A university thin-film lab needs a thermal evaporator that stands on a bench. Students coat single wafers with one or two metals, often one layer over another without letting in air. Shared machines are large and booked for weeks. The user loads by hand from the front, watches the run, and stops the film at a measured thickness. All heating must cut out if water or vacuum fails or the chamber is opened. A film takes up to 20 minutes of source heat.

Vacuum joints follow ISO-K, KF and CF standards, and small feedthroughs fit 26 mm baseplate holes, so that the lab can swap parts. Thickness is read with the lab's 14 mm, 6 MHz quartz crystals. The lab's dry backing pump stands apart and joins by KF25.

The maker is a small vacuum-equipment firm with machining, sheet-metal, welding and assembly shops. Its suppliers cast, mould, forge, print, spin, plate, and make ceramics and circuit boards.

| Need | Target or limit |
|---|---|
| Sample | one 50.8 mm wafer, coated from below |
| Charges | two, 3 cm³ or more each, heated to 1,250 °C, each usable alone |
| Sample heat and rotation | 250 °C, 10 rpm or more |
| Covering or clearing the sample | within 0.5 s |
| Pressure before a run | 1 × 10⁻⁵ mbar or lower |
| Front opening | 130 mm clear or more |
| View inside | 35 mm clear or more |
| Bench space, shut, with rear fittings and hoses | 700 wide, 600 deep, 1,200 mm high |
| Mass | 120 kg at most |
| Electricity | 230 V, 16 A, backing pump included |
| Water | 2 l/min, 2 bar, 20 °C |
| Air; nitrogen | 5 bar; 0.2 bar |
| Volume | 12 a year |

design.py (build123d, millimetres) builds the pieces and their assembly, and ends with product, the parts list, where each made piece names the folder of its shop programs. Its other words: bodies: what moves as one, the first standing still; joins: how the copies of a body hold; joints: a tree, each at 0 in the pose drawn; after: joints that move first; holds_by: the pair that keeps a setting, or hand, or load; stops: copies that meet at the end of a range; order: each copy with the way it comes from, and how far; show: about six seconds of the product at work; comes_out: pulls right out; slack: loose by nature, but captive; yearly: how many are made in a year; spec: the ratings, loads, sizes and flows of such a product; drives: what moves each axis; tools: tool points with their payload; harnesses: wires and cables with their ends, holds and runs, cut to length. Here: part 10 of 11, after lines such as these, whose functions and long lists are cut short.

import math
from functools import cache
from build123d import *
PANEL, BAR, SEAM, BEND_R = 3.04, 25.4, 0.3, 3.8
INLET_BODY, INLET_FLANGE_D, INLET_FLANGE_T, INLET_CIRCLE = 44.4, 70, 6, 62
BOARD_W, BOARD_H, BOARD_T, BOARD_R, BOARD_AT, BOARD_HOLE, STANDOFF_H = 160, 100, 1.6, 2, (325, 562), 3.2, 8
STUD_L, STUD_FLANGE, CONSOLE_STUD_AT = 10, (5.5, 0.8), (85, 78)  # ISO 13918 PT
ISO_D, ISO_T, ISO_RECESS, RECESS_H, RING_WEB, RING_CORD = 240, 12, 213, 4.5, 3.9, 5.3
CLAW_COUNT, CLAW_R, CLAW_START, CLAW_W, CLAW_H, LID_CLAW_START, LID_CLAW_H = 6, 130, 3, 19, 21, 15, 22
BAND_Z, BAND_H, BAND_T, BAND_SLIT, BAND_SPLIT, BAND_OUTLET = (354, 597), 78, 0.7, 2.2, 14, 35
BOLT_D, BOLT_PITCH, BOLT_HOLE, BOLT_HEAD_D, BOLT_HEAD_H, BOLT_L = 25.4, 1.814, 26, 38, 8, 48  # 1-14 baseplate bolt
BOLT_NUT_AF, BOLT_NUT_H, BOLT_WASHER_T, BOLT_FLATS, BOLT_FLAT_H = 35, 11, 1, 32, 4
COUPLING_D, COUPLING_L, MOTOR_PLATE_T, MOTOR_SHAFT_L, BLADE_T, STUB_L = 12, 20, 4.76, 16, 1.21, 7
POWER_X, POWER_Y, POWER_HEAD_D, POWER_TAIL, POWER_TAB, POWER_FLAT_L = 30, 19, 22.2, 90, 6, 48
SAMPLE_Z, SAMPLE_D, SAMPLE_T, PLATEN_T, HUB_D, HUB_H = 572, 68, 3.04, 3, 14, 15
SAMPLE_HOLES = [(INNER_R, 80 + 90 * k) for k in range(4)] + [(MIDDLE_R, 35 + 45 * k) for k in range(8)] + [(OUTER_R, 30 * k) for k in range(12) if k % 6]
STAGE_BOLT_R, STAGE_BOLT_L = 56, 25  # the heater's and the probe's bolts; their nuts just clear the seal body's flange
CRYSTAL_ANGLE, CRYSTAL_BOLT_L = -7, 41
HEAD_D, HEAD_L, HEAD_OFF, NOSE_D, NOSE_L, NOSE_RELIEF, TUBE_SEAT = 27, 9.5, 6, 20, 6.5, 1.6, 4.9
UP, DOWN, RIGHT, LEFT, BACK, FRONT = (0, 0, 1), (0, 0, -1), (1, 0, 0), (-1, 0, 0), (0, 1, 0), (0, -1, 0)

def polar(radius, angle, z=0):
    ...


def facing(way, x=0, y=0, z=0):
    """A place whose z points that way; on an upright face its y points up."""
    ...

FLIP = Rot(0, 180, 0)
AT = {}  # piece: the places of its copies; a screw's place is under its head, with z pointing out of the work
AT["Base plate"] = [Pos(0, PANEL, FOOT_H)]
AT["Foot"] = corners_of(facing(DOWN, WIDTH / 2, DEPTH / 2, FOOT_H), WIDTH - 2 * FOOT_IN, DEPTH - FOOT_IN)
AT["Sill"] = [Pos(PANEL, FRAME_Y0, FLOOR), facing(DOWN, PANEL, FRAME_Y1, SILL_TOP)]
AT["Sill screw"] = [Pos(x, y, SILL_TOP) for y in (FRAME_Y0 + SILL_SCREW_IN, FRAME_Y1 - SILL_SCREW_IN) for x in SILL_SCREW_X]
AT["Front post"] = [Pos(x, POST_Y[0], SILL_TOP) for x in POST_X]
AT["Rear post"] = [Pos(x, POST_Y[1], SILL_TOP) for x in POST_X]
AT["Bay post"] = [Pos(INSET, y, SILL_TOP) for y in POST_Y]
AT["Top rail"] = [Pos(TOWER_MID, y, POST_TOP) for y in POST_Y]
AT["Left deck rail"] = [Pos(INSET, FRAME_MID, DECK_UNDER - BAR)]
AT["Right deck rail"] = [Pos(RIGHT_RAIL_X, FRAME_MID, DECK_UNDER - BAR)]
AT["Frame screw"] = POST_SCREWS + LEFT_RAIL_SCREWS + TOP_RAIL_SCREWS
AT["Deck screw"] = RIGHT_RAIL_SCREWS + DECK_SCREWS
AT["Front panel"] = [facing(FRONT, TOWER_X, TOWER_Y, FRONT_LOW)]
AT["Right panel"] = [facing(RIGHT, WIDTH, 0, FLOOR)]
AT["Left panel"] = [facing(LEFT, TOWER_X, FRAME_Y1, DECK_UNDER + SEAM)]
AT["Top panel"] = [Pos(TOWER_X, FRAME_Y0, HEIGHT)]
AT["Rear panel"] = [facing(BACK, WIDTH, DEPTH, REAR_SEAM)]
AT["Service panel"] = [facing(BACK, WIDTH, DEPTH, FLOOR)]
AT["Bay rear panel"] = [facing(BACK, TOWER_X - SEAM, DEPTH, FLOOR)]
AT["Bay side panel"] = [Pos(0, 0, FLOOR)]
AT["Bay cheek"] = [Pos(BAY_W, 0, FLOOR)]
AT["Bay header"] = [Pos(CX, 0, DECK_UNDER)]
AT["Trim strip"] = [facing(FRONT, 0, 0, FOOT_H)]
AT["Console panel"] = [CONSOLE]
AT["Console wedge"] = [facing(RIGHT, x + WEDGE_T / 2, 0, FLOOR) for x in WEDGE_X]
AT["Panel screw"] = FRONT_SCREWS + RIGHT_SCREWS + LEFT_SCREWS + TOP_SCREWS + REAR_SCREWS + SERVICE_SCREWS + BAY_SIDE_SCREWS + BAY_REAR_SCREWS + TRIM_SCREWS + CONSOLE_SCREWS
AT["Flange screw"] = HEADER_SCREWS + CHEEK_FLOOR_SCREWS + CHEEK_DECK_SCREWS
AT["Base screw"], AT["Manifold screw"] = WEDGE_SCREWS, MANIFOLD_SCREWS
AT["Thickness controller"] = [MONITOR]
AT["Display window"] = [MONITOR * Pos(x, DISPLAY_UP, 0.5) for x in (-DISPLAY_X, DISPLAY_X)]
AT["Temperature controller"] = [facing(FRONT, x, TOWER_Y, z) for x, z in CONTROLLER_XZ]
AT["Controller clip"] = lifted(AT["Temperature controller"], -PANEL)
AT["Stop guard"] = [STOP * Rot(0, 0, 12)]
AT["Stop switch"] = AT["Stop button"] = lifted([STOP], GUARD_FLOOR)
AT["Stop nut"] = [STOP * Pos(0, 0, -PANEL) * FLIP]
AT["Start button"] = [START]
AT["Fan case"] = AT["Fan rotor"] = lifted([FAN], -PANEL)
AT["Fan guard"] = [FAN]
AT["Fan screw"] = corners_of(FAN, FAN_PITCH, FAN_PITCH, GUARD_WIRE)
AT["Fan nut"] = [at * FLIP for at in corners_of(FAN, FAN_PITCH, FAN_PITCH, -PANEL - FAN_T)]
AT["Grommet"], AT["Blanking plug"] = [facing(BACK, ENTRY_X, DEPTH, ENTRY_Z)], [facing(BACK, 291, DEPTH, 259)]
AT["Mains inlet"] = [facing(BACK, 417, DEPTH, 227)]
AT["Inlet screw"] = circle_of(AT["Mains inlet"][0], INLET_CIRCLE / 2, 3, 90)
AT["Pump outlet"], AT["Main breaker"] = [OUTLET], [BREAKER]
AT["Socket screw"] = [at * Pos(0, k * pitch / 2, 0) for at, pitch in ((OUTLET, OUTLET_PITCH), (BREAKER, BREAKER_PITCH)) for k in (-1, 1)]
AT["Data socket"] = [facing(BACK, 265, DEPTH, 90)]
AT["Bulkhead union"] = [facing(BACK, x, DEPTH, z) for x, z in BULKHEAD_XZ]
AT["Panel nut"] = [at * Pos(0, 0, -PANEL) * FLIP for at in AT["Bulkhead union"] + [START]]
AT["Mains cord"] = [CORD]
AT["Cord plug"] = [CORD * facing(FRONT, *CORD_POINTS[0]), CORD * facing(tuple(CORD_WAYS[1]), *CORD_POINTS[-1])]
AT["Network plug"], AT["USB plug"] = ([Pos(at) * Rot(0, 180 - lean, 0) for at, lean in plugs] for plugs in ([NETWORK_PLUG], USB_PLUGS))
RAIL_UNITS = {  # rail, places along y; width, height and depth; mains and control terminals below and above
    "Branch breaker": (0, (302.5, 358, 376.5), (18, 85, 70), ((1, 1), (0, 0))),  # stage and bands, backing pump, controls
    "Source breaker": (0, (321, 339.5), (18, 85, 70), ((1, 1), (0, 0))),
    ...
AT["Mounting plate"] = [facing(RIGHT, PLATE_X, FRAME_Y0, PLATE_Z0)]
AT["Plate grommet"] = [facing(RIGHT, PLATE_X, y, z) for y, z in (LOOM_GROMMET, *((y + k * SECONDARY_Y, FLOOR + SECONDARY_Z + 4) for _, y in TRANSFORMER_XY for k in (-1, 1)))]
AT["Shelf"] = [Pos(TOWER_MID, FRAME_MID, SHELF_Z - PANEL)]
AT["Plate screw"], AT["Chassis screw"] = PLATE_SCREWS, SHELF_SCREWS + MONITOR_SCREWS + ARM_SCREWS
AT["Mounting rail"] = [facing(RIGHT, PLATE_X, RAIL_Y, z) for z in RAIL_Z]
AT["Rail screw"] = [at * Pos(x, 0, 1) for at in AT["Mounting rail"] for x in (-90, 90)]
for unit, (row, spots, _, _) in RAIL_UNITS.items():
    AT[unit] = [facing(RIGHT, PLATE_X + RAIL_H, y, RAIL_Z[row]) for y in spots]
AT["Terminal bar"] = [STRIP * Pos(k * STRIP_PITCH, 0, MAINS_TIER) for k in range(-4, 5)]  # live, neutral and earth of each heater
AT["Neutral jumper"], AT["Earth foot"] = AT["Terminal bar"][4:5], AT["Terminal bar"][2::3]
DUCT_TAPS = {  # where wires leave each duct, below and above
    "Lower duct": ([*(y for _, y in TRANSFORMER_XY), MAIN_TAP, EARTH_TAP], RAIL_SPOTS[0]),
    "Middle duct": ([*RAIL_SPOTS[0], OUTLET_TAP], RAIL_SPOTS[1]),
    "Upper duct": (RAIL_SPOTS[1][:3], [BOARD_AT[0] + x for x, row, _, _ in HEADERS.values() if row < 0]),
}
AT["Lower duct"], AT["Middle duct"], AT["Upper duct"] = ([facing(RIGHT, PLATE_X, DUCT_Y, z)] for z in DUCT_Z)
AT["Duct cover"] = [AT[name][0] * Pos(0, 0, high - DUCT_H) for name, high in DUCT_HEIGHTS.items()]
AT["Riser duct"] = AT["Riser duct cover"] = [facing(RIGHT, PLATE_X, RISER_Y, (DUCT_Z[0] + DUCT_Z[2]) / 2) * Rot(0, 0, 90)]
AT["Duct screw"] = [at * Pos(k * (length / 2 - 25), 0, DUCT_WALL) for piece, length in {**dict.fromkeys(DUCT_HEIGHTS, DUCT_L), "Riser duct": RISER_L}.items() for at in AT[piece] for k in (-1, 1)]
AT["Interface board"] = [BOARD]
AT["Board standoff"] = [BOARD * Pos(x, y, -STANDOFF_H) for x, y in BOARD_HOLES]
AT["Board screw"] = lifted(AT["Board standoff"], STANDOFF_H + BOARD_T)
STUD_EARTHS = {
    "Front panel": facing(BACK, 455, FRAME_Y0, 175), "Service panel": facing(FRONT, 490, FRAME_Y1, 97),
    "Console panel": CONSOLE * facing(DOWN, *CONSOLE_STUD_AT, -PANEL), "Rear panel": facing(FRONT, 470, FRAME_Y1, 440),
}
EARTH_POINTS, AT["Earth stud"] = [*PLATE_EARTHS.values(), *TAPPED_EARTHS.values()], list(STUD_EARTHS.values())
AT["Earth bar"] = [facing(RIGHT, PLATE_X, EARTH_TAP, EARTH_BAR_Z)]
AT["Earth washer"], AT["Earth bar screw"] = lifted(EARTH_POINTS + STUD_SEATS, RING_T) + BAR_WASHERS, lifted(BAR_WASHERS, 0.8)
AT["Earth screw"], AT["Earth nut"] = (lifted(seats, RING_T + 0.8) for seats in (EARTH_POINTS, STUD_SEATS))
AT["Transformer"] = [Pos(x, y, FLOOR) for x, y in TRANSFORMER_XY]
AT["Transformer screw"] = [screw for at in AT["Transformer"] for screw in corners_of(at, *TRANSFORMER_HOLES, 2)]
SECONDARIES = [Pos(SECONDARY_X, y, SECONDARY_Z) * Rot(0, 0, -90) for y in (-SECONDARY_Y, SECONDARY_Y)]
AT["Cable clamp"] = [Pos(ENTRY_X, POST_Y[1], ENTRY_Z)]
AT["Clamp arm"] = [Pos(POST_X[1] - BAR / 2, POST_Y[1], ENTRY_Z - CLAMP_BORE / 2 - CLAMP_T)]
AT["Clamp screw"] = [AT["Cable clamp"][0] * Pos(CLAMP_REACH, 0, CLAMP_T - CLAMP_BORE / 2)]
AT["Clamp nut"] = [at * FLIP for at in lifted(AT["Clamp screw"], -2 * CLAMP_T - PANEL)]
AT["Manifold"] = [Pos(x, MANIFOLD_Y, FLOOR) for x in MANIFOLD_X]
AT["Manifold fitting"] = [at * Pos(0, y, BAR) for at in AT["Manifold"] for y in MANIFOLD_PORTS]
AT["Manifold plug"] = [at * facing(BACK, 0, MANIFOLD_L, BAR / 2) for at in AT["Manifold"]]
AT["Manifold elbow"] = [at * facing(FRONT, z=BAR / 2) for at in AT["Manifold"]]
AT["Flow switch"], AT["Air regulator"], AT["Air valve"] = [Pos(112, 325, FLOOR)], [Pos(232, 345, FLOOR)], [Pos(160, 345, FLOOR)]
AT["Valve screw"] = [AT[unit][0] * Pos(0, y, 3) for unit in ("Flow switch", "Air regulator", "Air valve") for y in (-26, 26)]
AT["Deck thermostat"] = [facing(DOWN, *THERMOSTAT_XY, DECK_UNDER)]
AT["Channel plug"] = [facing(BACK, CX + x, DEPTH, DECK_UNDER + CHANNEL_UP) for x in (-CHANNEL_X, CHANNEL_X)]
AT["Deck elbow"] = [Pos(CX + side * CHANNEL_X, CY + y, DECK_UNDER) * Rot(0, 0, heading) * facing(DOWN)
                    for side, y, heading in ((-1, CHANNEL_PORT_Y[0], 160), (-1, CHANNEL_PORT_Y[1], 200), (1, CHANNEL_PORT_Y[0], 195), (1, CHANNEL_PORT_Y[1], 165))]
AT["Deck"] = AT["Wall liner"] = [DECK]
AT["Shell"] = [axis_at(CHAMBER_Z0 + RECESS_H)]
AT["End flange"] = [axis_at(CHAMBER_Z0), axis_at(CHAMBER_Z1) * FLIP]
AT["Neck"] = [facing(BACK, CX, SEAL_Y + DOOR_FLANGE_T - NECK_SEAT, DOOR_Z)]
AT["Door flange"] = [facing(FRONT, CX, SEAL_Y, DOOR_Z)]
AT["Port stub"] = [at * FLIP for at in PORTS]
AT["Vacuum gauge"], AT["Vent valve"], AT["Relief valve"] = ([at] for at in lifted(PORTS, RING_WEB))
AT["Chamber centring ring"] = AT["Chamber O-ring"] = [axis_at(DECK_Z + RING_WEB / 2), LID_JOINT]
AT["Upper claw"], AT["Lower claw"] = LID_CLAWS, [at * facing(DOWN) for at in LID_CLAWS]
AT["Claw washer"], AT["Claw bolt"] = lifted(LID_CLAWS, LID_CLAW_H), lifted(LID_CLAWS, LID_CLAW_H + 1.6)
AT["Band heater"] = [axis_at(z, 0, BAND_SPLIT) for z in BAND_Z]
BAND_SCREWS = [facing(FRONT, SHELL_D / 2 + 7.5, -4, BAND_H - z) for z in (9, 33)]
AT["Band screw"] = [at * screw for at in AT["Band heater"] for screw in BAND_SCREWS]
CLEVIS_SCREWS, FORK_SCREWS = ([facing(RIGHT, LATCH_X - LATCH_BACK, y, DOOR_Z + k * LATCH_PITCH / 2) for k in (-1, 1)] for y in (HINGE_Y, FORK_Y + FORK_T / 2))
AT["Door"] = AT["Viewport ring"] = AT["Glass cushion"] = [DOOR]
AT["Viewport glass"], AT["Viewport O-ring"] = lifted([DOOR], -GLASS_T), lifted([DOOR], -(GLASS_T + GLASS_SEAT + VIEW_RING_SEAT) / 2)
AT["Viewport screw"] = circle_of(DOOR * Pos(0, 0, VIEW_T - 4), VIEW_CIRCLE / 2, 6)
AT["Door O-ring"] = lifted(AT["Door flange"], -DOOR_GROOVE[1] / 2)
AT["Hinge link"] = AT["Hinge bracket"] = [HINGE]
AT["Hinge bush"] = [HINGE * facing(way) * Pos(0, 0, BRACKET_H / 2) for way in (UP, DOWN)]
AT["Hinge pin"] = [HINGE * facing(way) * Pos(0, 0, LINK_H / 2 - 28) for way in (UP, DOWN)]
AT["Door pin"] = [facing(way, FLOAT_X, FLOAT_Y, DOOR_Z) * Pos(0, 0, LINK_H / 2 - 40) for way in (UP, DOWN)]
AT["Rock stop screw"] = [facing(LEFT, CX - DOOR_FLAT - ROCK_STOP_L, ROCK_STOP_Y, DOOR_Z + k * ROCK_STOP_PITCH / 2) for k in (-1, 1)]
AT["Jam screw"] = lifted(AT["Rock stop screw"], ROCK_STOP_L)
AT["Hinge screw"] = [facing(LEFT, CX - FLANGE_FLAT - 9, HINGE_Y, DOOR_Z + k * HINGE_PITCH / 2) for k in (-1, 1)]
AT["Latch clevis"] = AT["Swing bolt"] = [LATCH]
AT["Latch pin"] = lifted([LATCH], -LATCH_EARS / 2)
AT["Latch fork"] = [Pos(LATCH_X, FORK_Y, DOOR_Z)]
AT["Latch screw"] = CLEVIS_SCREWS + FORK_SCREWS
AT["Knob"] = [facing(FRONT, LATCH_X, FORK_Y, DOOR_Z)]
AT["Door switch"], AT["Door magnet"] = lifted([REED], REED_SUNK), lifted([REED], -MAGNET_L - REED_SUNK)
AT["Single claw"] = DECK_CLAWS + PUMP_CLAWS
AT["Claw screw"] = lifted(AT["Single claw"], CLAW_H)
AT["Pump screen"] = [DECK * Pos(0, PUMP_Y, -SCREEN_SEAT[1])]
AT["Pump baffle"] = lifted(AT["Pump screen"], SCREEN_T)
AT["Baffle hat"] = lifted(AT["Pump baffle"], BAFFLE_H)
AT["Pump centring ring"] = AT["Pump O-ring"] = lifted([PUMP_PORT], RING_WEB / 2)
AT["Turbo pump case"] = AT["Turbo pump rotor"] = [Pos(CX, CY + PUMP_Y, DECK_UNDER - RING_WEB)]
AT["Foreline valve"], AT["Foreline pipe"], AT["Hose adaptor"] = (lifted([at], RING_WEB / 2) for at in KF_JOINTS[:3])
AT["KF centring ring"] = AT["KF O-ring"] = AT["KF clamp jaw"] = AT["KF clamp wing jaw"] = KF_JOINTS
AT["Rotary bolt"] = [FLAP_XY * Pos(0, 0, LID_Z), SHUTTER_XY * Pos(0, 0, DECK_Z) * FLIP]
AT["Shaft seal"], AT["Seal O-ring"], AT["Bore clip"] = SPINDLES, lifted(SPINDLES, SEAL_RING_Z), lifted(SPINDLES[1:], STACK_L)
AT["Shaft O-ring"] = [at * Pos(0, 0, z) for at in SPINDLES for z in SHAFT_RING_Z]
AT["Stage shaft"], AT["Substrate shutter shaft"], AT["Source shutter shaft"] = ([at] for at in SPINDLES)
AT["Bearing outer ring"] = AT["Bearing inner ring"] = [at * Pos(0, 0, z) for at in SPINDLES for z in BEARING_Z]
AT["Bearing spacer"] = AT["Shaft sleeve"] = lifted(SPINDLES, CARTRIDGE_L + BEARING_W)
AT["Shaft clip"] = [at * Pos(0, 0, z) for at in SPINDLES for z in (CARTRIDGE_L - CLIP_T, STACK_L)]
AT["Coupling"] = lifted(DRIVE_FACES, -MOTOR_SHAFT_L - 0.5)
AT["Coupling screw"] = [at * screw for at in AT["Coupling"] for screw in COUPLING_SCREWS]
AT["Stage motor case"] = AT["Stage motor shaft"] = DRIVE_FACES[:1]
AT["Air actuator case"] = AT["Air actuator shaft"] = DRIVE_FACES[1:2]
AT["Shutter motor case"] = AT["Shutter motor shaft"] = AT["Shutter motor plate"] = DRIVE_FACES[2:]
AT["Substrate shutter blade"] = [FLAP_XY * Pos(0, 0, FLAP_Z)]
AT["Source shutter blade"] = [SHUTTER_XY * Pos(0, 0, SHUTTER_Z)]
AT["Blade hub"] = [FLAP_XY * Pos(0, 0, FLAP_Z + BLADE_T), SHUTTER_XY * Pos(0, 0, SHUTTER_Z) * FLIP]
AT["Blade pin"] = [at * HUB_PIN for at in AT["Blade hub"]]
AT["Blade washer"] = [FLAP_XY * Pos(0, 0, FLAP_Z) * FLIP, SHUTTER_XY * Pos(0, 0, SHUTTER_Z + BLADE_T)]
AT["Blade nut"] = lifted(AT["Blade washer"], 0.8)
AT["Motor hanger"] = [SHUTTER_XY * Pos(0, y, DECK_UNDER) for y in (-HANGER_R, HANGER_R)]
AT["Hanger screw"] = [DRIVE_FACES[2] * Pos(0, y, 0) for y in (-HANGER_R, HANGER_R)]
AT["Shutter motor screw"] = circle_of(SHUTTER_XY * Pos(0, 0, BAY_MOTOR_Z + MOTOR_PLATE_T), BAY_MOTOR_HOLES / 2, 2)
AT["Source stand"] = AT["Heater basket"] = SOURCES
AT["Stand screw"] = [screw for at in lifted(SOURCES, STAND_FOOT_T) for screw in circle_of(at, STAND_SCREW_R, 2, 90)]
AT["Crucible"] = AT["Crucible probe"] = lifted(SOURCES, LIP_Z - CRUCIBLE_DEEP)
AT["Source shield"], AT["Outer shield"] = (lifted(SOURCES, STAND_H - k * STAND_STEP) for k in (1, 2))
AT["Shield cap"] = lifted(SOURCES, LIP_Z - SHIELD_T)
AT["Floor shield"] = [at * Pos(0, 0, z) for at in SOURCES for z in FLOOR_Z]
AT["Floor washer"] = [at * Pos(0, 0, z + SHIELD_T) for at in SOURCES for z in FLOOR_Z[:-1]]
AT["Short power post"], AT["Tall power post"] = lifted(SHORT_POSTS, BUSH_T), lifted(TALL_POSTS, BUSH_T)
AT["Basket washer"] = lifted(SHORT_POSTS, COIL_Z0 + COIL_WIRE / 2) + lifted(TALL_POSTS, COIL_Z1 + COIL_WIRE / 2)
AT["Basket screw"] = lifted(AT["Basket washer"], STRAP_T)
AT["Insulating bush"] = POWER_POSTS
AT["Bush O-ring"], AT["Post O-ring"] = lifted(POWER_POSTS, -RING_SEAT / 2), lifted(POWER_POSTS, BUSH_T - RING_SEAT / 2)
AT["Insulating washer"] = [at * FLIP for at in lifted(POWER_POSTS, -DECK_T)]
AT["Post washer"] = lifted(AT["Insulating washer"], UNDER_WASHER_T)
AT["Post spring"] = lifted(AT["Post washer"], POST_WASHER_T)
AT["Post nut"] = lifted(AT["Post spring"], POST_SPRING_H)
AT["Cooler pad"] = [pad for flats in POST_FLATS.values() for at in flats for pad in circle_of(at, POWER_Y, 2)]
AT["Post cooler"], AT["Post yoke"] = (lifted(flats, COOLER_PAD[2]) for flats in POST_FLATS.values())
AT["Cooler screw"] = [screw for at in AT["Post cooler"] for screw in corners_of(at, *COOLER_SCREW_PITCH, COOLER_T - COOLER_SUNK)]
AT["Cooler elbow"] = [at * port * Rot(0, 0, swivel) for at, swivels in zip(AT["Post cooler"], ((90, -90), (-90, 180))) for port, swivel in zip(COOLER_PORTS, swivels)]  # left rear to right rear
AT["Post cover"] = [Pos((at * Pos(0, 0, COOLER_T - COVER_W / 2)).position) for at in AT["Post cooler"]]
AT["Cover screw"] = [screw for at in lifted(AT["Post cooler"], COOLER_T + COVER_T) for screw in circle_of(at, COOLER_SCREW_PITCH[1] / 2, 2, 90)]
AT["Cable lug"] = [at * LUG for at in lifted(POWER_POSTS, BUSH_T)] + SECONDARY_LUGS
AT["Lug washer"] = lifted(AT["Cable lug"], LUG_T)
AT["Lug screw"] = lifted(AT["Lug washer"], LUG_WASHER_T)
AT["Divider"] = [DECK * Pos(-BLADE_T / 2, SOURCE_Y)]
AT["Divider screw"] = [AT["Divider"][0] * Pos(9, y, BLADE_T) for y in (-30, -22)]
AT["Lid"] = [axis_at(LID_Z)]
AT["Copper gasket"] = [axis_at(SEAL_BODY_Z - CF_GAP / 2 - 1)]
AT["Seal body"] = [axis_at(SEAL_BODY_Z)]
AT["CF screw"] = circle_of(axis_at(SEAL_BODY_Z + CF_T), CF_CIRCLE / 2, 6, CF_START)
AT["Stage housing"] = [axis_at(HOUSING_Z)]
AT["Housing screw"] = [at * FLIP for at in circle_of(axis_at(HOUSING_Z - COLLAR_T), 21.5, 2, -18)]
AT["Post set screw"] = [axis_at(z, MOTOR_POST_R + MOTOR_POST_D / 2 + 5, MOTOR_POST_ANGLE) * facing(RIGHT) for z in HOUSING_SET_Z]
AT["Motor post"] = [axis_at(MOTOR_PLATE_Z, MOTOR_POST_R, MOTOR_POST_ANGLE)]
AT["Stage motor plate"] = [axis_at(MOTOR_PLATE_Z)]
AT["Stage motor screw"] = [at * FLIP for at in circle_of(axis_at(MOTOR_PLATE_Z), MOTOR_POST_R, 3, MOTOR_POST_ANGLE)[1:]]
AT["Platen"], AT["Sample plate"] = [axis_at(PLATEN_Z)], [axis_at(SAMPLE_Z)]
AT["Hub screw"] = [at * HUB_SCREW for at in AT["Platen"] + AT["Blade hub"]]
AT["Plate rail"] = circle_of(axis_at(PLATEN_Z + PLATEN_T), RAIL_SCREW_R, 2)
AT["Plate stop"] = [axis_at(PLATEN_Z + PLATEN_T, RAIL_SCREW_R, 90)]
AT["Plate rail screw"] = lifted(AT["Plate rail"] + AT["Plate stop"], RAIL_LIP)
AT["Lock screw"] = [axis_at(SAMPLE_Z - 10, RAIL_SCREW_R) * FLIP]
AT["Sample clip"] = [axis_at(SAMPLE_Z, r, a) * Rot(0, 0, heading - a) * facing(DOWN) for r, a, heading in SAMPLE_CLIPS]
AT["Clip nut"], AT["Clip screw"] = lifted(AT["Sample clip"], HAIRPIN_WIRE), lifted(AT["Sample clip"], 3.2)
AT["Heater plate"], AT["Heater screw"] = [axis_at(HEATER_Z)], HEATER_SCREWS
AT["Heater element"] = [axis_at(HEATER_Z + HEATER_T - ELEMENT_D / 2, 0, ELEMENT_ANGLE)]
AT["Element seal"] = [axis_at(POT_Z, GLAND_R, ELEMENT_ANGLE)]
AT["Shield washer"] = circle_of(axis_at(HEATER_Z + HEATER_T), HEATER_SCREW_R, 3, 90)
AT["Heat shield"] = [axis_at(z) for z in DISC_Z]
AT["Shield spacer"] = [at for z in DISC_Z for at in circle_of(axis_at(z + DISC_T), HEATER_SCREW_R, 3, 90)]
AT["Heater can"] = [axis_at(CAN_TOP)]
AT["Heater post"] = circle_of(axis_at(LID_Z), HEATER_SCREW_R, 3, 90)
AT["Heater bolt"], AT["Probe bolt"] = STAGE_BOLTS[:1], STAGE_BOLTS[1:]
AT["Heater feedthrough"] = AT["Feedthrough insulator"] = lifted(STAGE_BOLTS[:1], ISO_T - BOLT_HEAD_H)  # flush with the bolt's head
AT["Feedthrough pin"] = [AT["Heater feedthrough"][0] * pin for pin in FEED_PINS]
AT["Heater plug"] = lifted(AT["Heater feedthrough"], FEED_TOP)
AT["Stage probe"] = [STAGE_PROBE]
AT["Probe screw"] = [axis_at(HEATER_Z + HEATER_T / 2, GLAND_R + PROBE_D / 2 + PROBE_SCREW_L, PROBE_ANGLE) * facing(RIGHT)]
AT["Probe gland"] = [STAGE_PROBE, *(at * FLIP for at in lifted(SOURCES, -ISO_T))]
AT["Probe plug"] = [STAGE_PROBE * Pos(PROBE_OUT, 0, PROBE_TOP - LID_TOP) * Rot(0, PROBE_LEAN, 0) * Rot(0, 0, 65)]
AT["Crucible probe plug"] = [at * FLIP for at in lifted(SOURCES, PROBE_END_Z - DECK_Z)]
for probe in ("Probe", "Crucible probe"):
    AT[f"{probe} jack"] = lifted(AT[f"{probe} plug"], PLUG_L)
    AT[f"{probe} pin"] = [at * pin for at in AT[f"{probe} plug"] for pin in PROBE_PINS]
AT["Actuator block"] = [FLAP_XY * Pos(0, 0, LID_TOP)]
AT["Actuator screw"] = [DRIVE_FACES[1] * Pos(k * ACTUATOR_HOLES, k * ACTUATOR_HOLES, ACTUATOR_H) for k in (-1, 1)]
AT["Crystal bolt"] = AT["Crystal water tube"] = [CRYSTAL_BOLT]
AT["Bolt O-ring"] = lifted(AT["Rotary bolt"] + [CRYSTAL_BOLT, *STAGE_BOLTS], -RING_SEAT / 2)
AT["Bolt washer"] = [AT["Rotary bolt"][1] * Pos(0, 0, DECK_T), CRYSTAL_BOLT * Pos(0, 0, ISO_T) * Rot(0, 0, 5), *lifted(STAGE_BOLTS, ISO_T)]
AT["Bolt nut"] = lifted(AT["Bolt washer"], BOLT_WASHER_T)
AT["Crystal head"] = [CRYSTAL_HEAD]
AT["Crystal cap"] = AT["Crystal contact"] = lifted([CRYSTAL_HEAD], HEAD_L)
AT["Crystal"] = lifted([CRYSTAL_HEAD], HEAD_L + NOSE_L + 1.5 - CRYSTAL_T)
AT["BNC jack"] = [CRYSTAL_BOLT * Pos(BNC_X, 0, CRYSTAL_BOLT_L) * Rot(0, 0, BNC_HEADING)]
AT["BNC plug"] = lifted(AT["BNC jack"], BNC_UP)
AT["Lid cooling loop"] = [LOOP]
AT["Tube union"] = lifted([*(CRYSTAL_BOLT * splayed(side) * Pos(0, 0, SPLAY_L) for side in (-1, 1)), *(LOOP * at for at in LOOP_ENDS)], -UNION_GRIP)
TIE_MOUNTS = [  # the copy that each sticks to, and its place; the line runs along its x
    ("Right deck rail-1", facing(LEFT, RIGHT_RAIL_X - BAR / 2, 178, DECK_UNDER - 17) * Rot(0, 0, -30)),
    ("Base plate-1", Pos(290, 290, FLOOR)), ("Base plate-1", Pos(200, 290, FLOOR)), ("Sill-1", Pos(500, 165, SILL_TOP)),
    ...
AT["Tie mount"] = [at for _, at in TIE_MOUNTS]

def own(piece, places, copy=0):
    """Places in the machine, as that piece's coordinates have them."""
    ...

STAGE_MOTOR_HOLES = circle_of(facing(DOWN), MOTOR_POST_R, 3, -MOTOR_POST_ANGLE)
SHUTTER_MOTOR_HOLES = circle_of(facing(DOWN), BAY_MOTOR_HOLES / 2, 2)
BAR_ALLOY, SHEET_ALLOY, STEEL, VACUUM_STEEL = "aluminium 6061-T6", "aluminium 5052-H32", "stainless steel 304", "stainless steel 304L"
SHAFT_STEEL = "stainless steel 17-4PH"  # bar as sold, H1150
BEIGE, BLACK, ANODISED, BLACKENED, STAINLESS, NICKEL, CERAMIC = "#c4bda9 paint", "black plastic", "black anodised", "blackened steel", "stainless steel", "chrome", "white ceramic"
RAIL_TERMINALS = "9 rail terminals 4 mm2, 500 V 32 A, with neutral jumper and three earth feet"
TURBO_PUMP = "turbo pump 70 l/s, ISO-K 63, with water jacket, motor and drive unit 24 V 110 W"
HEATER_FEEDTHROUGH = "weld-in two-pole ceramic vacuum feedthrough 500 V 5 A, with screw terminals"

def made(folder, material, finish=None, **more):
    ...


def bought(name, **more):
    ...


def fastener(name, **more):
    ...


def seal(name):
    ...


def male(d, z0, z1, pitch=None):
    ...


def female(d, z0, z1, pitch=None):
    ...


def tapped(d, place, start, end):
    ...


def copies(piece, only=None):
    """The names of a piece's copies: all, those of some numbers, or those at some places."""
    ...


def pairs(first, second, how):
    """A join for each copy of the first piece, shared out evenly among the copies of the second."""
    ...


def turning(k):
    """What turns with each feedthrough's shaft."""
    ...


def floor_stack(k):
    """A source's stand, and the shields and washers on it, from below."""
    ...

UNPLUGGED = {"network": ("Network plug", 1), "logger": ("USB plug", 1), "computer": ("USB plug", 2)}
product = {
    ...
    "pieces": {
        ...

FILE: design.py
        "Stop nut": bought("panel nut M22 x 1.5", finish=BLACK, grams=3, threads=[female(22, 0, 6, 1.5)]),
        "Start button": bought("metal push button 12 mm 24 V 2 A", finish=STAINLESS, grams=8, threads=[male(12, 0, -14, 1)]),
        "Fan case": bought("fan 120 x 25 with brushless motor 24 V 4 W", finish=BLACK, grams=110),
        "Fan rotor": bought("fan 120 x 25 with brushless motor 24 V 4 W", finish=BLACK, grams=60),
        "Fan guard": bought("wire fan guard 120", finish="chrome", grams=32),
        "Fan screw": fastener("ISO7045 M4x35"),
        "Fan nut": fastener("ISO10511 M4"),
        "Grommet": bought("grommet for a 30 hole in 3 sheet", finish="light grey rubber", material="silicone", grams=3),
        "Blanking plug": bought("closed grommet for a 30 hole in 3 sheet", finish="light grey rubber", material="silicone", grams=4),
        "Mains inlet": bought("flanged locking mains inlet 250 V 20 A", finish="#d9d6cc plastic", grams=85, threads=[tapped(3, at, PANEL, PANEL + INLET_FLANGE_T) for at in own("Mains inlet", AT["Inlet screw"])]),
        "Inlet screw": fastener("ISO10642 M3x8"),
        "Pump outlet": bought("single mains outlet 250 V 15 A", finish="white plastic", grams=60, threads=[tapped(4, at, PANEL, PANEL + 4) for at in own("Pump outlet", AT["Socket screw"][:2])]),
        "Main breaker": bought("two-pole panel circuit breaker 250 V 16 A", finish=BLACK, grams=150, threads=[tapped(4, at, PANEL, PANEL + 4) for at in own("Main breaker", AT["Socket screw"][2:])]),
        "Socket screw": fastener("ISO7045 M4x8"),
        "Data socket": bought("snap-in USB panel socket", finish=BLACK, grams=15),
        "Mains cord": bought("mains cord set 3 x 4 mm2, 250 V 20 A, 3 m", finish="black rubber", grams=1100),
        "Cord plug": bought("mains cord set 3 x 4 mm2, 250 V 20 A, 3 m", finish="#dedbd4 plastic", grams=90),
        "Network plug": bought("RJ45 plug of a patch lead", finish="clear", material="PC", grams=1.5),
        "USB plug": bought("moulded plug of a USB lead", finish=BLACK, grams=7),
        # Electrics
        "Mounting plate": made("mounting_plate", SHEET_ALLOY),
        "Plate grommet": bought("grommet for a 30 hole in 4.8 sheet", finish="light grey rubber", material="silicone", grams=3),
        "Plate screw": fastener("ISO4762 M3x10"),
        "Shelf": made("shelf", SHEET_ALLOY),
        "Chassis screw": fastener("ISO4762 M3x8"),
        "Mounting rail": bought("DIN rail 35 x 7.5 x 220", finish="zinc steel", grams=75),
        "Rail screw": fastener("ISO7045 M4x6"),
        "Branch breaker": bought("miniature circuit breaker 230 V 6 A", finish="light grey plastic", grams=110),
        "Source breaker": bought("miniature circuit breaker 230 V 3 A, curve D", finish="light grey plastic", grams=110),
        "Contactor": bought("contactor 230 V 20 A, coil 24 V 4 W", finish="dark grey plastic", grams=240),
        "Power supply": bought("rail power supply 230 V to 24 V 240 W", finish="aluminium", grams=900),
        "Solid state relay": bought("solid state relay 230 V 10 A with heat sink", finish=BLACK, grams=200),
        "Thyristor controller": bought("phase-angle thyristor controller 230 V 10 A, with soft start and current limit", finish="#34506e plastic", grams=500),
        "Terminal strip": bought(RAIL_TERMINALS, finish="grey plastic", grams=40),
        "Terminal bar": bought(RAIL_TERMINALS, finish="brass", material="brass C260", grams=7),
        "Neutral jumper": bought(RAIL_TERMINALS, finish="copper", material="copper", grams=3),
        "Earth foot": bought(RAIL_TERMINALS, finish="brass", material="brass C260", grams=5),
        "Neutral block": bought("three-way rail terminal 4 mm2, 500 V 32 A", finish="#2f5fa8 plastic", grams=25),
        "Earth bar": bought("brass earth terminal bar, 4 ways of 6 mm2", finish="brass", material="brass C360", grams=22),
        "Earth bar screw": fastener("ISO4762 M4x12"),
        "Lower duct": bought("slotted wiring duct 25 x 60", finish="grey plastic", material="PVC", grams=38),
        "Middle duct": bought("slotted wiring duct 25 x 100", finish="grey plastic", material="PVC", grams=52),
        "Upper duct": bought("slotted wiring duct 25 x 60", finish="grey plastic", material="PVC", grams=38),
        "Duct cover": bought("cover for a wiring duct 25", finish="grey plastic", material="PVC", grams=14),
        "Riser duct": bought("slotted wiring duct 40 x 60", finish="grey plastic", material="PVC", grams=75),
        "Riser duct cover": bought("cover for a wiring duct 40", finish="grey plastic", material="PVC", grams=35),
        "Duct screw": fastener("ISO7045 M4x6"),
        "Clamp arm": made("clamp_arm", SHEET_ALLOY),
        "Cable clamp": bought("nylon P-clip 20", finish=BLACK, material="nylon", grams=2),
        "Clamp screw": fastener("ISO4762 M4x12"),
        "Clamp nut": fastener("ISO10511 M4"),
        "Interface board": made("interface_board", "FR4", "green plastic"),
        "Board standoff": bought("hexagon standoff M3 x 8, male-female", finish="brass", grams=1.5, threads=[male(3, 0, -4), female(3, 2, STANDOFF_H)]),
        "Board screw": fastener("ISO7045 M3x6"),
        "Earth screw": fastener("ISO4762 M4x6"),
        "Earth washer": bought("serrated lock washer DIN 6798 A 4.3", finish="zinc steel", grams=0.2),
        "Earth stud": bought("weld stud ISO 13918 PT M4 x 10", finish="aluminium", material=SHEET_ALLOY, grams=0.4, threads=[male(4, STUD_FLANGE[1], STUD_L)]),
        "Earth nut": fastener("ISO4032 M4"),

        "Transformer": bought("safety isolating transformer 230 V to 10 V 75 A, 750 VA, with 130 C thermal cut-out in the winding and earth terminal for core and screen", finish="dark grey paint", grams=8000, threads=[tapped(6, at, 0, POWER_TAB) for at in SECONDARIES]),
        "Transformer screw": fastener("ISO4762 M5x12"),
        # Water and air
        "Manifold": made("manifold", "brass C360", "black paint"),
        "Manifold fitting": bought("brass compression fitting M10 x 1 taper with thread sealant, to 6.35 tube", finish="brass", grams=22, threads=[male(10, 0, -6, 1)]),
        "Manifold elbow": bought("brass compression elbow M10 x 1 taper with thread sealant, to 6.35 tube", finish="brass", grams=38, threads=[male(10, 0, -6, 1)]),
        "Manifold screw": fastener("ISO4762 M4x16"),
        "Manifold plug": bought("brass taper plug DIN 906 M10 x 1 with thread sealant", finish="brass", grams=4, threads=[male(10, 0, -8, 1)]),
        "Flow switch": bought("water flow switch 1 l/min, 24 V 0.5 A", finish="brass", grams=220),
        "Air regulator": bought("air regulator 0 to 8 bar with gauge", finish=BLACK, grams=160),
        "Air valve": bought("5/2 solenoid valve 24 V 2 W, spring return", finish="aluminium", grams=90),
        "Valve screw": fastener("ISO4762 M4x10"),
        "Tie mount": bought("self-adhesive cable tie mount 12.7", finish="white plastic", material="nylon", grams=0.3),
        "Channel plug": bought("stainless taper plug DIN 906 M8 x 1 with thread sealant", finish=STAINLESS, material=STEEL, grams=2.5, threads=[male(8, 0, -8, 1)]),
        "Deck elbow": bought("swivel push-in elbow M10 x 1 with captive seal, to 6.35 tube", finish=NICKEL, grams=20, threads=[male(10, 0, -4, 1)]),
        "Deck thermostat": bought("bimetal thermal cut-out with M4 stud and leads, opens at 100 C, 24 V 5 A", finish="brass", grams=12, threads=[male(4, 0, -6)]),
        "Bulkhead union": bought("push-in bulkhead union M12 x 1 for 6.35 tube", finish=NICKEL, grams=25, threads=[male(12, 0, -20, 1)]),
        "Panel nut": fastener("ISO4035 M12x1"),
        # Chamber
        "Deck": made("deck", VACUUM_STEEL, threads=[tapped(4, at * FLIP, 0, 7) for at in own("Deck", AT["Motor hanger"])]),
        "Shell": made("shell", VACUUM_STEEL),
        "End flange": made("end_flange", VACUUM_STEEL),
        "Neck": made("neck", VACUUM_STEEL),
        "Door flange": made("door_flange", VACUUM_STEEL),
        "Port stub": made("port_stub", VACUUM_STEEL),
        "Wall liner": made("wall_liner", "aluminium 1050-H14"),
        "Chamber centring ring": bought("ISO-K 200 centring ring", finish="aluminium", grams=50),
        "Chamber O-ring": seal(f"ORING 215x{RING_CORD}"),
        "Single claw": bought("ISO-K single claw clamp M8", finish="aluminium", grams=20),
        "Claw screw": fastener("ISO4762 M8x30"),
        "Upper claw": bought("ISO-K double claw clamp M8, plain jaw", finish="aluminium", grams=22),
        "Lower claw": bought("ISO-K double claw clamp M8, tapped jaw", finish="aluminium", grams=23, threads=[female(8, 1.2, LID_CLAW_H)]),
        "Claw washer": fastener("ISO7089 M8"),
        "Claw bolt": fastener("ISO4017 M8x45"),
        "Band heater": bought("expandable foil band heater 203 x 78, 230 V 200 W with thermostat and thermal fuse", finish=STAINLESS, grams=300, flexible=True, threads=[tapped(4, at, 4 + BAND_SLIT / 2, 8) for at in BAND_SCREWS]),
        "Band screw": fastener("ISO4762 M4x10"),
        "Vacuum gauge": bought("wide-range vacuum gauge KF25, 24 V 2 W", finish="dark grey paint", grams=650),
        "Vent valve": bought("solenoid vent valve KF25 with 0.8 throttle, 24 V 4 W, normally shut", finish="aluminium", grams=220),
        "Relief valve": bought("vacuum-tight overpressure relief valve KF25, opens at 0.07 bar", finish=STAINLESS, grams=170),
        # Door
        "Door": made("door", BAR_ALLOY),
        "Door O-ring": seal("ORING 158.3x3.53"),
        "Viewport ring": made("viewport_ring", BAR_ALLOY),
        "Viewport glass": bought("borosilicate window 50 x 6", finish="clear", material="glass", grams=26),
        "Glass cushion": bought("PTFE washer 45 x 50 x 0.8", finish="white plastic", material="PTFE", grams=0.7),
        "Viewport O-ring": seal("ORING 43x2"),
        "Viewport screw": fastener("ISO4762 M4x10"),
        "Hinge link": made("hinge_link", BAR_ALLOY, ANODISED),
        "Hinge bracket": made("hinge_bracket", BAR_ALLOY, ANODISED),
        "Hinge bush": bought("flanged bronze bush 6 x 8 x 10", finish="bronze", grams=2.4),
        "Hinge pin": fastener("ISO2338 6x28"),
        "Door pin": fastener("ISO2338 4x40"),
        "Rock stop screw": fastener("ISO4026 M5x8"),  # run up to the tongue with the chamber pumped down, then jammed
        "Jam screw": fastener("ISO4026 M5x8"),
        "Hinge screw": fastener("ISO4762 M5x16"),
        "Latch clevis": made("latch_clevis", BAR_ALLOY, ANODISED),
        "Latch fork": made("latch_fork", BAR_ALLOY, ANODISED),
        "Latch pin": fastener("ISO2338 8x20"),
        "Latch screw": fastener("ISO4762 M6x16"),
        "Swing bolt": bought("eye bolt DIN 444 LB M8 x 45", finish=STAINLESS, grams=28, threads=[{**tapped(8, facing(BACK), 15, 45), "male": True}]),
        "Knob": bought("fluted knob 57 with M8 insert", finish=BLACK, grams=60, threads=[female(8, 0, 25)]),
        "Door switch": bought("cylindrical reed switch 5 x 25, 24 V 0.5 A, to 180 C", finish=BLACK, grams=1),
        "Door magnet": bought("SmCo magnet 5 x 5", finish=NICKEL, grams=0.8),
        # Pump line
        "Pump screen": made("pump_screen", STEEL),
        "Pump baffle": made("pump_baffle", STEEL),
        "Baffle hat": made("baffle_hat", STEEL),
        "Pump centring ring": bought("ISO-K 63 centring ring with splinter mesh, openings 1", finish=STAINLESS, grams=42),
        "Pump O-ring": seal(f"ORING 72x{RING_CORD}"),
        "Turbo pump case": bought(TURBO_PUMP, finish="dark grey paint", grams=2300),
        "Turbo pump rotor": bought(TURBO_PUMP, finish="aluminium", grams=200),
        "Foreline valve": bought("in-line solenoid vacuum valve KF25, 24 V 15 W", finish="aluminium", grams=600),
        "Foreline pipe": made("foreline_pipe", VACUUM_STEEL),
        "Hose adaptor": bought("adaptor KF25 to 12.7 tube", finish=STAINLESS, grams=120),
        "KF centring ring": bought("KF25 centring ring", finish=STAINLESS, grams=8),
        "KF O-ring": seal("ORING 28x5"),
        "KF clamp jaw": bought("KF25 hinged clamp", finish="aluminium", grams=32),
        "KF clamp wing jaw": bought("KF25 hinged clamp", finish="aluminium", grams=42),
        # Sources
        "Source stand": made("source_stand", "ceramic Al2O3", CERAMIC),
        "Stand screw": fastener("vented socket cap screw M3 x 10", grams=0.9, threads=[male(3, 0, -10)]),
        "Crucible": made("crucible", "ceramic Al2O3", CERAMIC),
        "Heater basket": bought("tungsten wire crucible heater 8 V 480 W", finish="steel", material="tungsten", grams=23),
        "Source shield": made("source_shield", "tantalum", "steel"),
        "Outer shield": made("outer_shield", "tantalum", "steel"),
        "Shield cap": made("shield_cap", "tantalum", "steel"),
        "Floor shield": made("floor_shield", "tantalum", "steel"),
        "Floor washer": bought("alumina washer 2.2 x 6 x 1.6", finish=CERAMIC, material="ceramic Al2O3", grams=0.15),
        "Short power post": made("short_power_post", "copper OFHC", "copper"),
        "Tall power post": made("tall_power_post", "copper OFHC", "copper"),
        "Basket washer": fastener("thick washer DIN 7349 6.4 x 17 x 3", grams=4.6),
        "Basket screw": fastener("vented socket cap screw M6 x 12", grams=5.7, threads=[male(6, 0, -12)]),
        "Insulating bush": made("insulating_bush", "PEEK", "tan plastic"),
        "Insulating washer": made("insulating_washer", "PEEK", "tan plastic"),
        "Bush O-ring": seal("ORING 16x2"),
        "Post O-ring": seal("ORING 12x2"),
        "Post washer": fastener("ISO7089 M12"),
        "Post spring": bought("disc spring DIN 2093 23 x 12.2 x 1.5", finish=BLACKENED, grams=3.5),
        "Post nut": fastener("ISO4032 M12"),
        "Post yoke": made("post_yoke", STEEL),
        "Post cooler": made("post_cooler", "brass C360", "brass"),
        "Cooler pad": bought("aluminium nitride insulating pad 14 x 20 x 1", finish=CERAMIC, material="ceramic AlN", grams=0.9),  # with heat paste toward the post
        "Cooler screw": fastener("ISO4762 M3x30"),
        "Cooler elbow": bought("swivel push-in elbow M10 x 1 with captive seal, to 6.35 tube", finish=NICKEL, grams=20, threads=[male(10, 0, -4, 1)]),
        "Post cover": made("post_cover", "PA12", BLACK),
        "Cover screw": fastener("ISO7045 M3x8"),
        "Lug washer": fastener("conical washer DIN 6796 6.4 x 14 x 1.5", grams=1.4),  # pressed flat
        "Lug screw": fastener("ISO4762 M6x12"),
        "Cable lug": bought("tinned copper cable lug 35 mm2, M6", finish="zinc steel", material="copper", grams=28),
        "Divider": made("divider", STEEL),
        "Divider screw": fastener("vented socket cap screw M3 x 6", grams=0.7, threads=[male(3, 0, -6)]),
        "Crucible probe": bought("type C thermocouple in a tantalum sheath 1.6 x 115, to 2200 C", finish="steel", grams=1.8),
        "Crucible probe plug": bought("miniature type C plug", finish="#8f2a24 plastic", grams=4),
        "Crucible probe pin": bought("miniature type C plug", finish=NICKEL, grams=0.4),
        "Crucible probe jack": bought("miniature type C jack", finish="#8f2a24 plastic", grams=5),
        "Probe gland": bought("weld-in compression gland for a 1.6 probe", finish=STAINLESS, material=VACUUM_STEEL, grams=9),
        "Probe plug": bought("miniature type K plug", finish="#d2b021 plastic", grams=4),
        "Probe pin": bought("miniature type K plug", finish=NICKEL, grams=0.4),
        "Probe jack": bought("miniature type K jack", finish="#d9b565 plastic", grams=5),
        # Rotary feedthroughs and their drives
        "Rotary bolt": made("rotary_bolt", VACUUM_STEEL, threads=[male(BOLT_D, 8, BOLT_L, BOLT_PITCH)]),
        "Bolt O-ring": seal("ORING 30x2"),
        "Bolt washer": bought("washer 26 x 40 x 1", finish=STAINLESS, grams=6),
        "Bolt nut": bought("thin nut 1-14", finish=STAINLESS, grams=48, threads=[female(BOLT_D, 0, BOLT_NUT_H, BOLT_PITCH)]),
        "Shaft seal": made("shaft_seal", BAR_ALLOY),
        "Shaft O-ring": seal("ORING 6x1.5"),  # with PFPE vacuum grease
        "Seal O-ring": seal("ORING 15.6x1.78"),
        "Bore clip": bought("circlip DIN 472 19 x 1", finish=STAINLESS, material="stainless spring steel 301", grams=0.8, flexible=True),
        "Bearing outer ring": bought("BEARING 626"),
        "Bearing inner ring": bought("BEARING 626"),
        "Bearing spacer": made("bearing_spacer", STEEL),
        "Shaft sleeve": made("shaft_sleeve", STEEL),
        "Shaft clip": bought("DIN6799 5", flexible=True),
        "Stage shaft": made("stage_shaft", SHAFT_STEEL),
        "Substrate shutter shaft": made("substrate_shutter_shaft", SHAFT_STEEL),
        "Source shutter shaft": made("source_shutter_shaft", SHAFT_STEEL),
        "Coupling": made("coupling", "steel C45", BLACKENED),
        "Coupling screw": fastener("ISO4026 M3x4"),  # set with thread locker, as are all screws of the drives outside the vacuum
        "Substrate shutter blade": made("substrate_shutter_blade", STEEL),
        "Source shutter blade": made("source_shutter_blade", STEEL),
        "Blade hub": made("blade_hub", SHAFT_STEEL, threads=[male(4, -2, -STUB_L)]),
        "Blade pin": fastener("ISO2338 2x6"),
        "Blade washer": fastener("stainless serrated lock washer DIN 6798 A 4.3", grams=0.2),
        "Blade nut": fastener("ISO4032 M4"),
        "Stage motor case": bought("DC gear motor 24 V 6 W, 218:1, 20 rpm", finish="zinc steel", grams=440, threads=[tapped(4, at, 0, 8) for at in STAGE_MOTOR_HOLES]),
        "Stage motor shaft": bought("DC gear motor 24 V 6 W, 218:1, 20 rpm", finish="steel", grams=5),
        "Shutter motor case": bought("DC gear motor with absolute output encoder 24 V 4 W, 270:1, 10 rpm", finish="zinc steel", grams=240, threads=[tapped(3, at, 0, 8) for at in SHUTTER_MOTOR_HOLES]),
        "Shutter motor shaft": bought("DC gear motor with absolute output encoder 24 V 4 W, 270:1, 10 rpm", finish="steel", grams=5),
        "Air actuator case": bought("pneumatic rotary actuator, bore 12, 5 bar, adjustable stops", finish=STAINLESS, grams=150),
        "Air actuator shaft": bought("pneumatic rotary actuator, bore 12, 5 bar, adjustable stops", finish="steel", grams=5),
        "Actuator block": made("actuator_block", BAR_ALLOY, threads=[female(BOLT_D, 0, 39, BOLT_PITCH)]),
        "Actuator screw": fastener("ISO4762 M3x35"),
        "Motor hanger": made("motor_hanger", SHAFT_STEEL, threads=[male(4, 1.3, 6)]),
        "Hanger screw": fastener("ISO4762 M4x12"),
        "Shutter motor plate": made("shutter_motor_plate", BAR_ALLOY),
        "Shutter motor screw": fastener("ISO4762 M3x10"),
        # Lid and stage
        "Lid": made("lid", VACUUM_STEEL, threads=[tapped(4, at * FLIP, 0, 7) for at in own("Lid", AT["Heater post"])]),
        "Lid cooling loop": made("lid_cooling_loop", "copper", "copper"),
        "Tube union": bought("compression union 4.76 to 6.35 tube", finish=STAINLESS, grams=22),
        "Copper gasket": bought("CF40 copper gasket", finish="copper", material="copper OFHC", grams=13),
        "Seal body": made("seal_body", VACUUM_STEEL),
        "CF screw": fastener("ISO4762 M6x20"),
        "Stage housing": made("stage_housing", BAR_ALLOY),
        "Housing screw": fastener("ISO4762 M4x12"),
        "Motor post": made("motor_post", SHAFT_STEEL, threads=[male(4, 1.3, 10)]),
        "Post set screw": bought("ISO4026 M4x5", finish=BLACKENED),
        "Stage motor plate": made("stage_motor_plate", BAR_ALLOY),
        "Stage motor screw": fastener("ISO4762 M4x10"),
        "Platen": made("platen", STEEL, BLACKENED),
        "Hub screw": fastener("ISO4026 M3x4"),
        "Sample plate": made("sample_plate", STEEL, threads=[tapped(2, Pos(polar(r, a, SAMPLE_T)), 0, SAMPLE_T) for r, a in SAMPLE_HOLES]),
        "Plate rail": made("plate_rail", STEEL),
        "Plate stop": made("plate_stop", STEEL),
        "Plate rail screw": fastener("ISO4762 M2.5x5"),
        "Lock screw": fastener("ISO4762 M2.5x10"),
        "Sample clip": made("sample_clip", "stainless spring steel 301", flexible=True),
        "Clip nut": fastener("ISO4032 M2"),
        "Clip screw": fastener("ISO7045 M2x6"),
        "Heater plate": made("heater_plate", STEEL, BLACKENED),  # black, as the platen is: at 390 C it holds the sample at 300 C
        "Heater element": bought("mineral-insulated heating cable 3, heated length 580, 230 V 300 W", finish=STAINLESS, material=STEEL, grams=25),
        "Element seal": bought("crimp-on sealing pot for a 3 sheath, glass-filled, to 400 C", finish=STAINLESS, material=STEEL, grams=1.4),
        "Heat shield": made("heat_shield", STEEL),
        "Shield spacer": bought("ceramic spacer 4.3 x 8 x 10", finish=CERAMIC, grams=1.3),
        "Shield washer": bought("ceramic washer 4.3 x 8 x 1.6", finish=CERAMIC, grams=0.2),
        "Heater can": made("heater_can", STEEL),
        "Heater post": made("heater_post", STEEL, threads=[male(4, 1.3, 6)]),
        "Heater screw": fastener("ISO10642 M4x50"),
        "Heater feedthrough": bought(HEATER_FEEDTHROUGH, finish=STAINLESS, material=VACUUM_STEEL, grams=6.6),
        "Feedthrough insulator": bought(HEATER_FEEDTHROUGH, finish=CERAMIC, material="ceramic Al2O3", grams=11),
        "Feedthrough pin": bought(HEATER_FEEDTHROUGH, finish="copper", material="copper OFHC", grams=1.1),
        "Heater plug": bought("insulated heater termination 230 V 3 A", finish=BLACK, grams=8),
        "Heater bolt": made("heater_bolt", VACUUM_STEEL, threads=[male(BOLT_D, 8, STAGE_BOLT_L, BOLT_PITCH)]),
        "Probe bolt": made("probe_bolt", VACUUM_STEEL, threads=[male(BOLT_D, 8, STAGE_BOLT_L, BOLT_PITCH)]),
        "Stage probe": bought("type K sheathed thermocouple 1.6 x 215", finish=STAINLESS, grams=3),
        "Probe screw": fastener("ISO4026 M3x3"),
        # Crystal head
        "Crystal bolt": made("crystal_bolt", VACUUM_STEEL, threads=[male(BOLT_D, 8, CRYSTAL_BOLT_L, BOLT_PITCH)]),
        "Crystal water tube": made("crystal_water_tube", VACUUM_STEEL, set=True),
        "Crystal head": made("crystal_head", VACUUM_STEEL, threads=[male(NOSE_D, HEAD_L + NOSE_RELIEF, HEAD_L + NOSE_L, 1)]),
        "Crystal cap": made("crystal_cap", VACUUM_STEEL, threads=[female(NOSE_D, 0, NOSE_L + 0.5 - NOSE_RELIEF, 1)]),
        "Crystal contact": bought("crystal contact spring on a ceramic insulator", finish="brass", grams=1.5),
        "Crystal": bought("quartz sensor crystal 14, 6 MHz", finish="brass", grams=0.1),
        "BNC jack": bought("weldable BNC vacuum feedthrough", finish=STAINLESS, material=STEEL, grams=16),
        "BNC plug": bought("BNC plug", finish=NICKEL, grams=12),
    },

    "bodies": {
        "frame": ["Base plate-1"],
        "stage": [*turning(1), "Hub screw-1", *(name for piece in ("Stage shaft", "Stage motor shaft", "Platen", "Sample plate", "Plate rail", "Plate stop", "Plate rail screw", "Lock screw", "Sample clip", "Clip nut", "Clip screw") for name in copies(piece))],
        "substrate shutter": [*turning(2), "Substrate shutter shaft-1", "Air actuator shaft-1", "Blade hub-1", "Blade pin-1", "Hub screw-2", "Substrate shutter blade-1", "Blade washer-1", "Blade nut-1"],
        "source shutter": [*turning(3), "Source shutter shaft-1", "Shutter motor shaft-1", "Blade hub-2", "Blade pin-2", "Hub screw-3", "Source shutter blade-1", "Blade washer-2", "Blade nut-2"],
        # The door seats flat on its pins in the link; the rock stops then keep the link from swinging out, so the knob squeezes the seal all round
        "door": [*copies("Latch screw", FORK_SCREWS), *(name for piece in ("Door", "Viewport ring", "Viewport glass", "Glass cushion", "Viewport O-ring", "Viewport screw", "Hinge link", "Hinge pin", "Door pin", "Rock stop screw", "Jam screw", "Latch fork", "Door magnet") for name in copies(piece))],
        "latch": ["Swing bolt-1"],
        "knob": ["Knob-1"],
        "stop button": ["Stop button-1"],
        "turbo rotor": ["Turbo pump rotor-1"],
        "fan rotor": ["Fan rotor-1"],
        **{f"{name} plug": [f"{piece}-{k}"] for name, (piece, k) in UNPLUGGED.items()},
    },
    "joins": [
        *pairs("End flange", "Shell", "weld"), *pairs("Neck", "Shell", "weld"), *pairs("Door flange", "Neck", "weld"), *pairs("Port stub", "Shell", "weld"),  # TIG, from the vacuum side
        ["Heater feedthrough-1", "Heater bolt-1", "weld"], ["Probe gland-2", "Deck-1", "weld"], ["Probe gland-3", "Deck-1", "weld"],  # likewise, before their seals go in
        *pairs("Lid cooling loop", "Lid", "solder"), *pairs("Crystal water tube", "Crystal bolt", "braze"), *pairs("Crystal head", "Crystal water tube", "braze"), ["Probe gland-1", "Probe bolt-1", "braze"], *pairs("BNC jack", "Crystal bolt", "weld"),
        *([f"Earth stud-{k}", f"{name}-1", "weld"] for k, name in enumerate(STUD_EARTHS, 1)),  # by capacitor discharge, before the powder
        *pairs("Hinge bush", "Hinge bracket", "press"), *pairs("Hinge pin", "Hinge link", "press"), *pairs("Door pin", "Hinge link", "press"), *pairs("Latch pin", "Latch clevis", "press"), *pairs("Blade pin", "Blade hub", "press"),
        *pairs("Crucible", "Shield cap", "rests"), *pairs("Shield cap", "Source shield", "rests"), *pairs("Source shield", "Source stand", "rests"), *pairs("Outer shield", "Source stand", "rests"),
        *([upper, lower, "rests"] for k in (1, 2) for lower, upper in zip(floor_stack(k), floor_stack(k)[1:])),
        *([pad, (copies("Post cooler") + copies("Post yoke"))[k // 2], "glue"] for k, pad in enumerate(copies("Cooler pad"))),  # a film of heat-conducting epoxy
        *pairs("Baffle hat", "Pump baffle", "weld"), *pairs("Pump baffle", "Pump screen", "rests"), *pairs("Pump screen", "Deck", "rests"), *pairs("Wall liner", "Deck", "rests"), *pairs("Mains cord", "Top panel", "rests"),
        *pairs("Heater element", "Heater plate", "braze"),  # nickel filler, in a vacuum furnace
        *pairs("Element seal", "Heater element", "crimp"),  # seal and leads go on after the braze
        ["Probe gland-1", "Stage probe-1", "crimp"], ["Probe gland-2", "Crucible probe-1", "crimp"], ["Probe gland-3", "Crucible probe-2", "crimp"],  # a nut swages a ferrule on the sheath, as the unions do on their tubes
        *pairs("Probe plug", "Stage probe", "crimp"), *pairs("Crucible probe plug", "Crucible probe", "crimp"), *pairs("Feedthrough pin", "Heater plug", "crimp"),
        *([f"Tube union-{k}", "Crystal water tube-1" if k < 3 else "Lid cooling loop-1", "crimp"] for k in (1, 2, 3, 4)),
        *pairs("Probe pin", "Probe jack", "press"), *pairs("Crucible probe pin", "Crucible probe jack", "press"), *pairs("BNC plug", "BNC jack", "press"),  # sprung contacts and a bayonet, parted by hand
        *([f"Tie mount-{k}", base, "glue"] for k, (base, _) in enumerate(TIE_MOUNTS, 1)), *pairs("Door switch", "Door flange", "glue"), *pairs("Door magnet", "Door", "glue"),
        *([f"Duct cover-{k}", f"{name}-1", "snap"] for k, name in enumerate(DUCT_TAPS, 1)), *pairs("Riser duct cover", "Riser duct", "snap"),
        *pairs("Display window", "Thickness controller", "glue"), *pairs("Controller clip", "Temperature controller", "clamp"),  # the clips ratchet along the cases
        *pairs("Data socket", "Bay rear panel", "snap"),
        *pairs("Door O-ring", "Door flange", "snap"),  # the dovetail's mouth is 0.5 narrower than the cord
        *([name, f"Mounting rail-{row + 1}", "snap"] for unit, (row, *_) in RAIL_UNITS.items() for name in copies(unit)),
        *([f"Single claw-{k}", "Turbo pump case-1", "clamp"] for k in (7, 8, 9, 10)),
        *pairs("Upper claw", "Lid", "clamp"), *pairs("Band heater", "Shell", "clamp"),
        *([f"Basket washer-{k}", f"Heater basket-{basket}", "clamp"] for k, basket in enumerate((1, 2, 1, 2), 1)),  # its screw draws each washer down on a leg
        *([f"KF clamp jaw-{k}", flange, "clamp"] for k, flange in enumerate(("Turbo pump case-1", "Foreline pipe-1", "Foreline pipe-1", "Port stub-1", "Port stub-2", "Port stub-3"), 1)),
        *([f"KF clamp wing jaw-{k}", flange, "clamp"] for k, flange in enumerate(("Foreline valve-1", "Foreline valve-1", "Hose adaptor-1", "Vacuum gauge-1", "Vent valve-1", "Relief valve-1"), 1)),
    ],
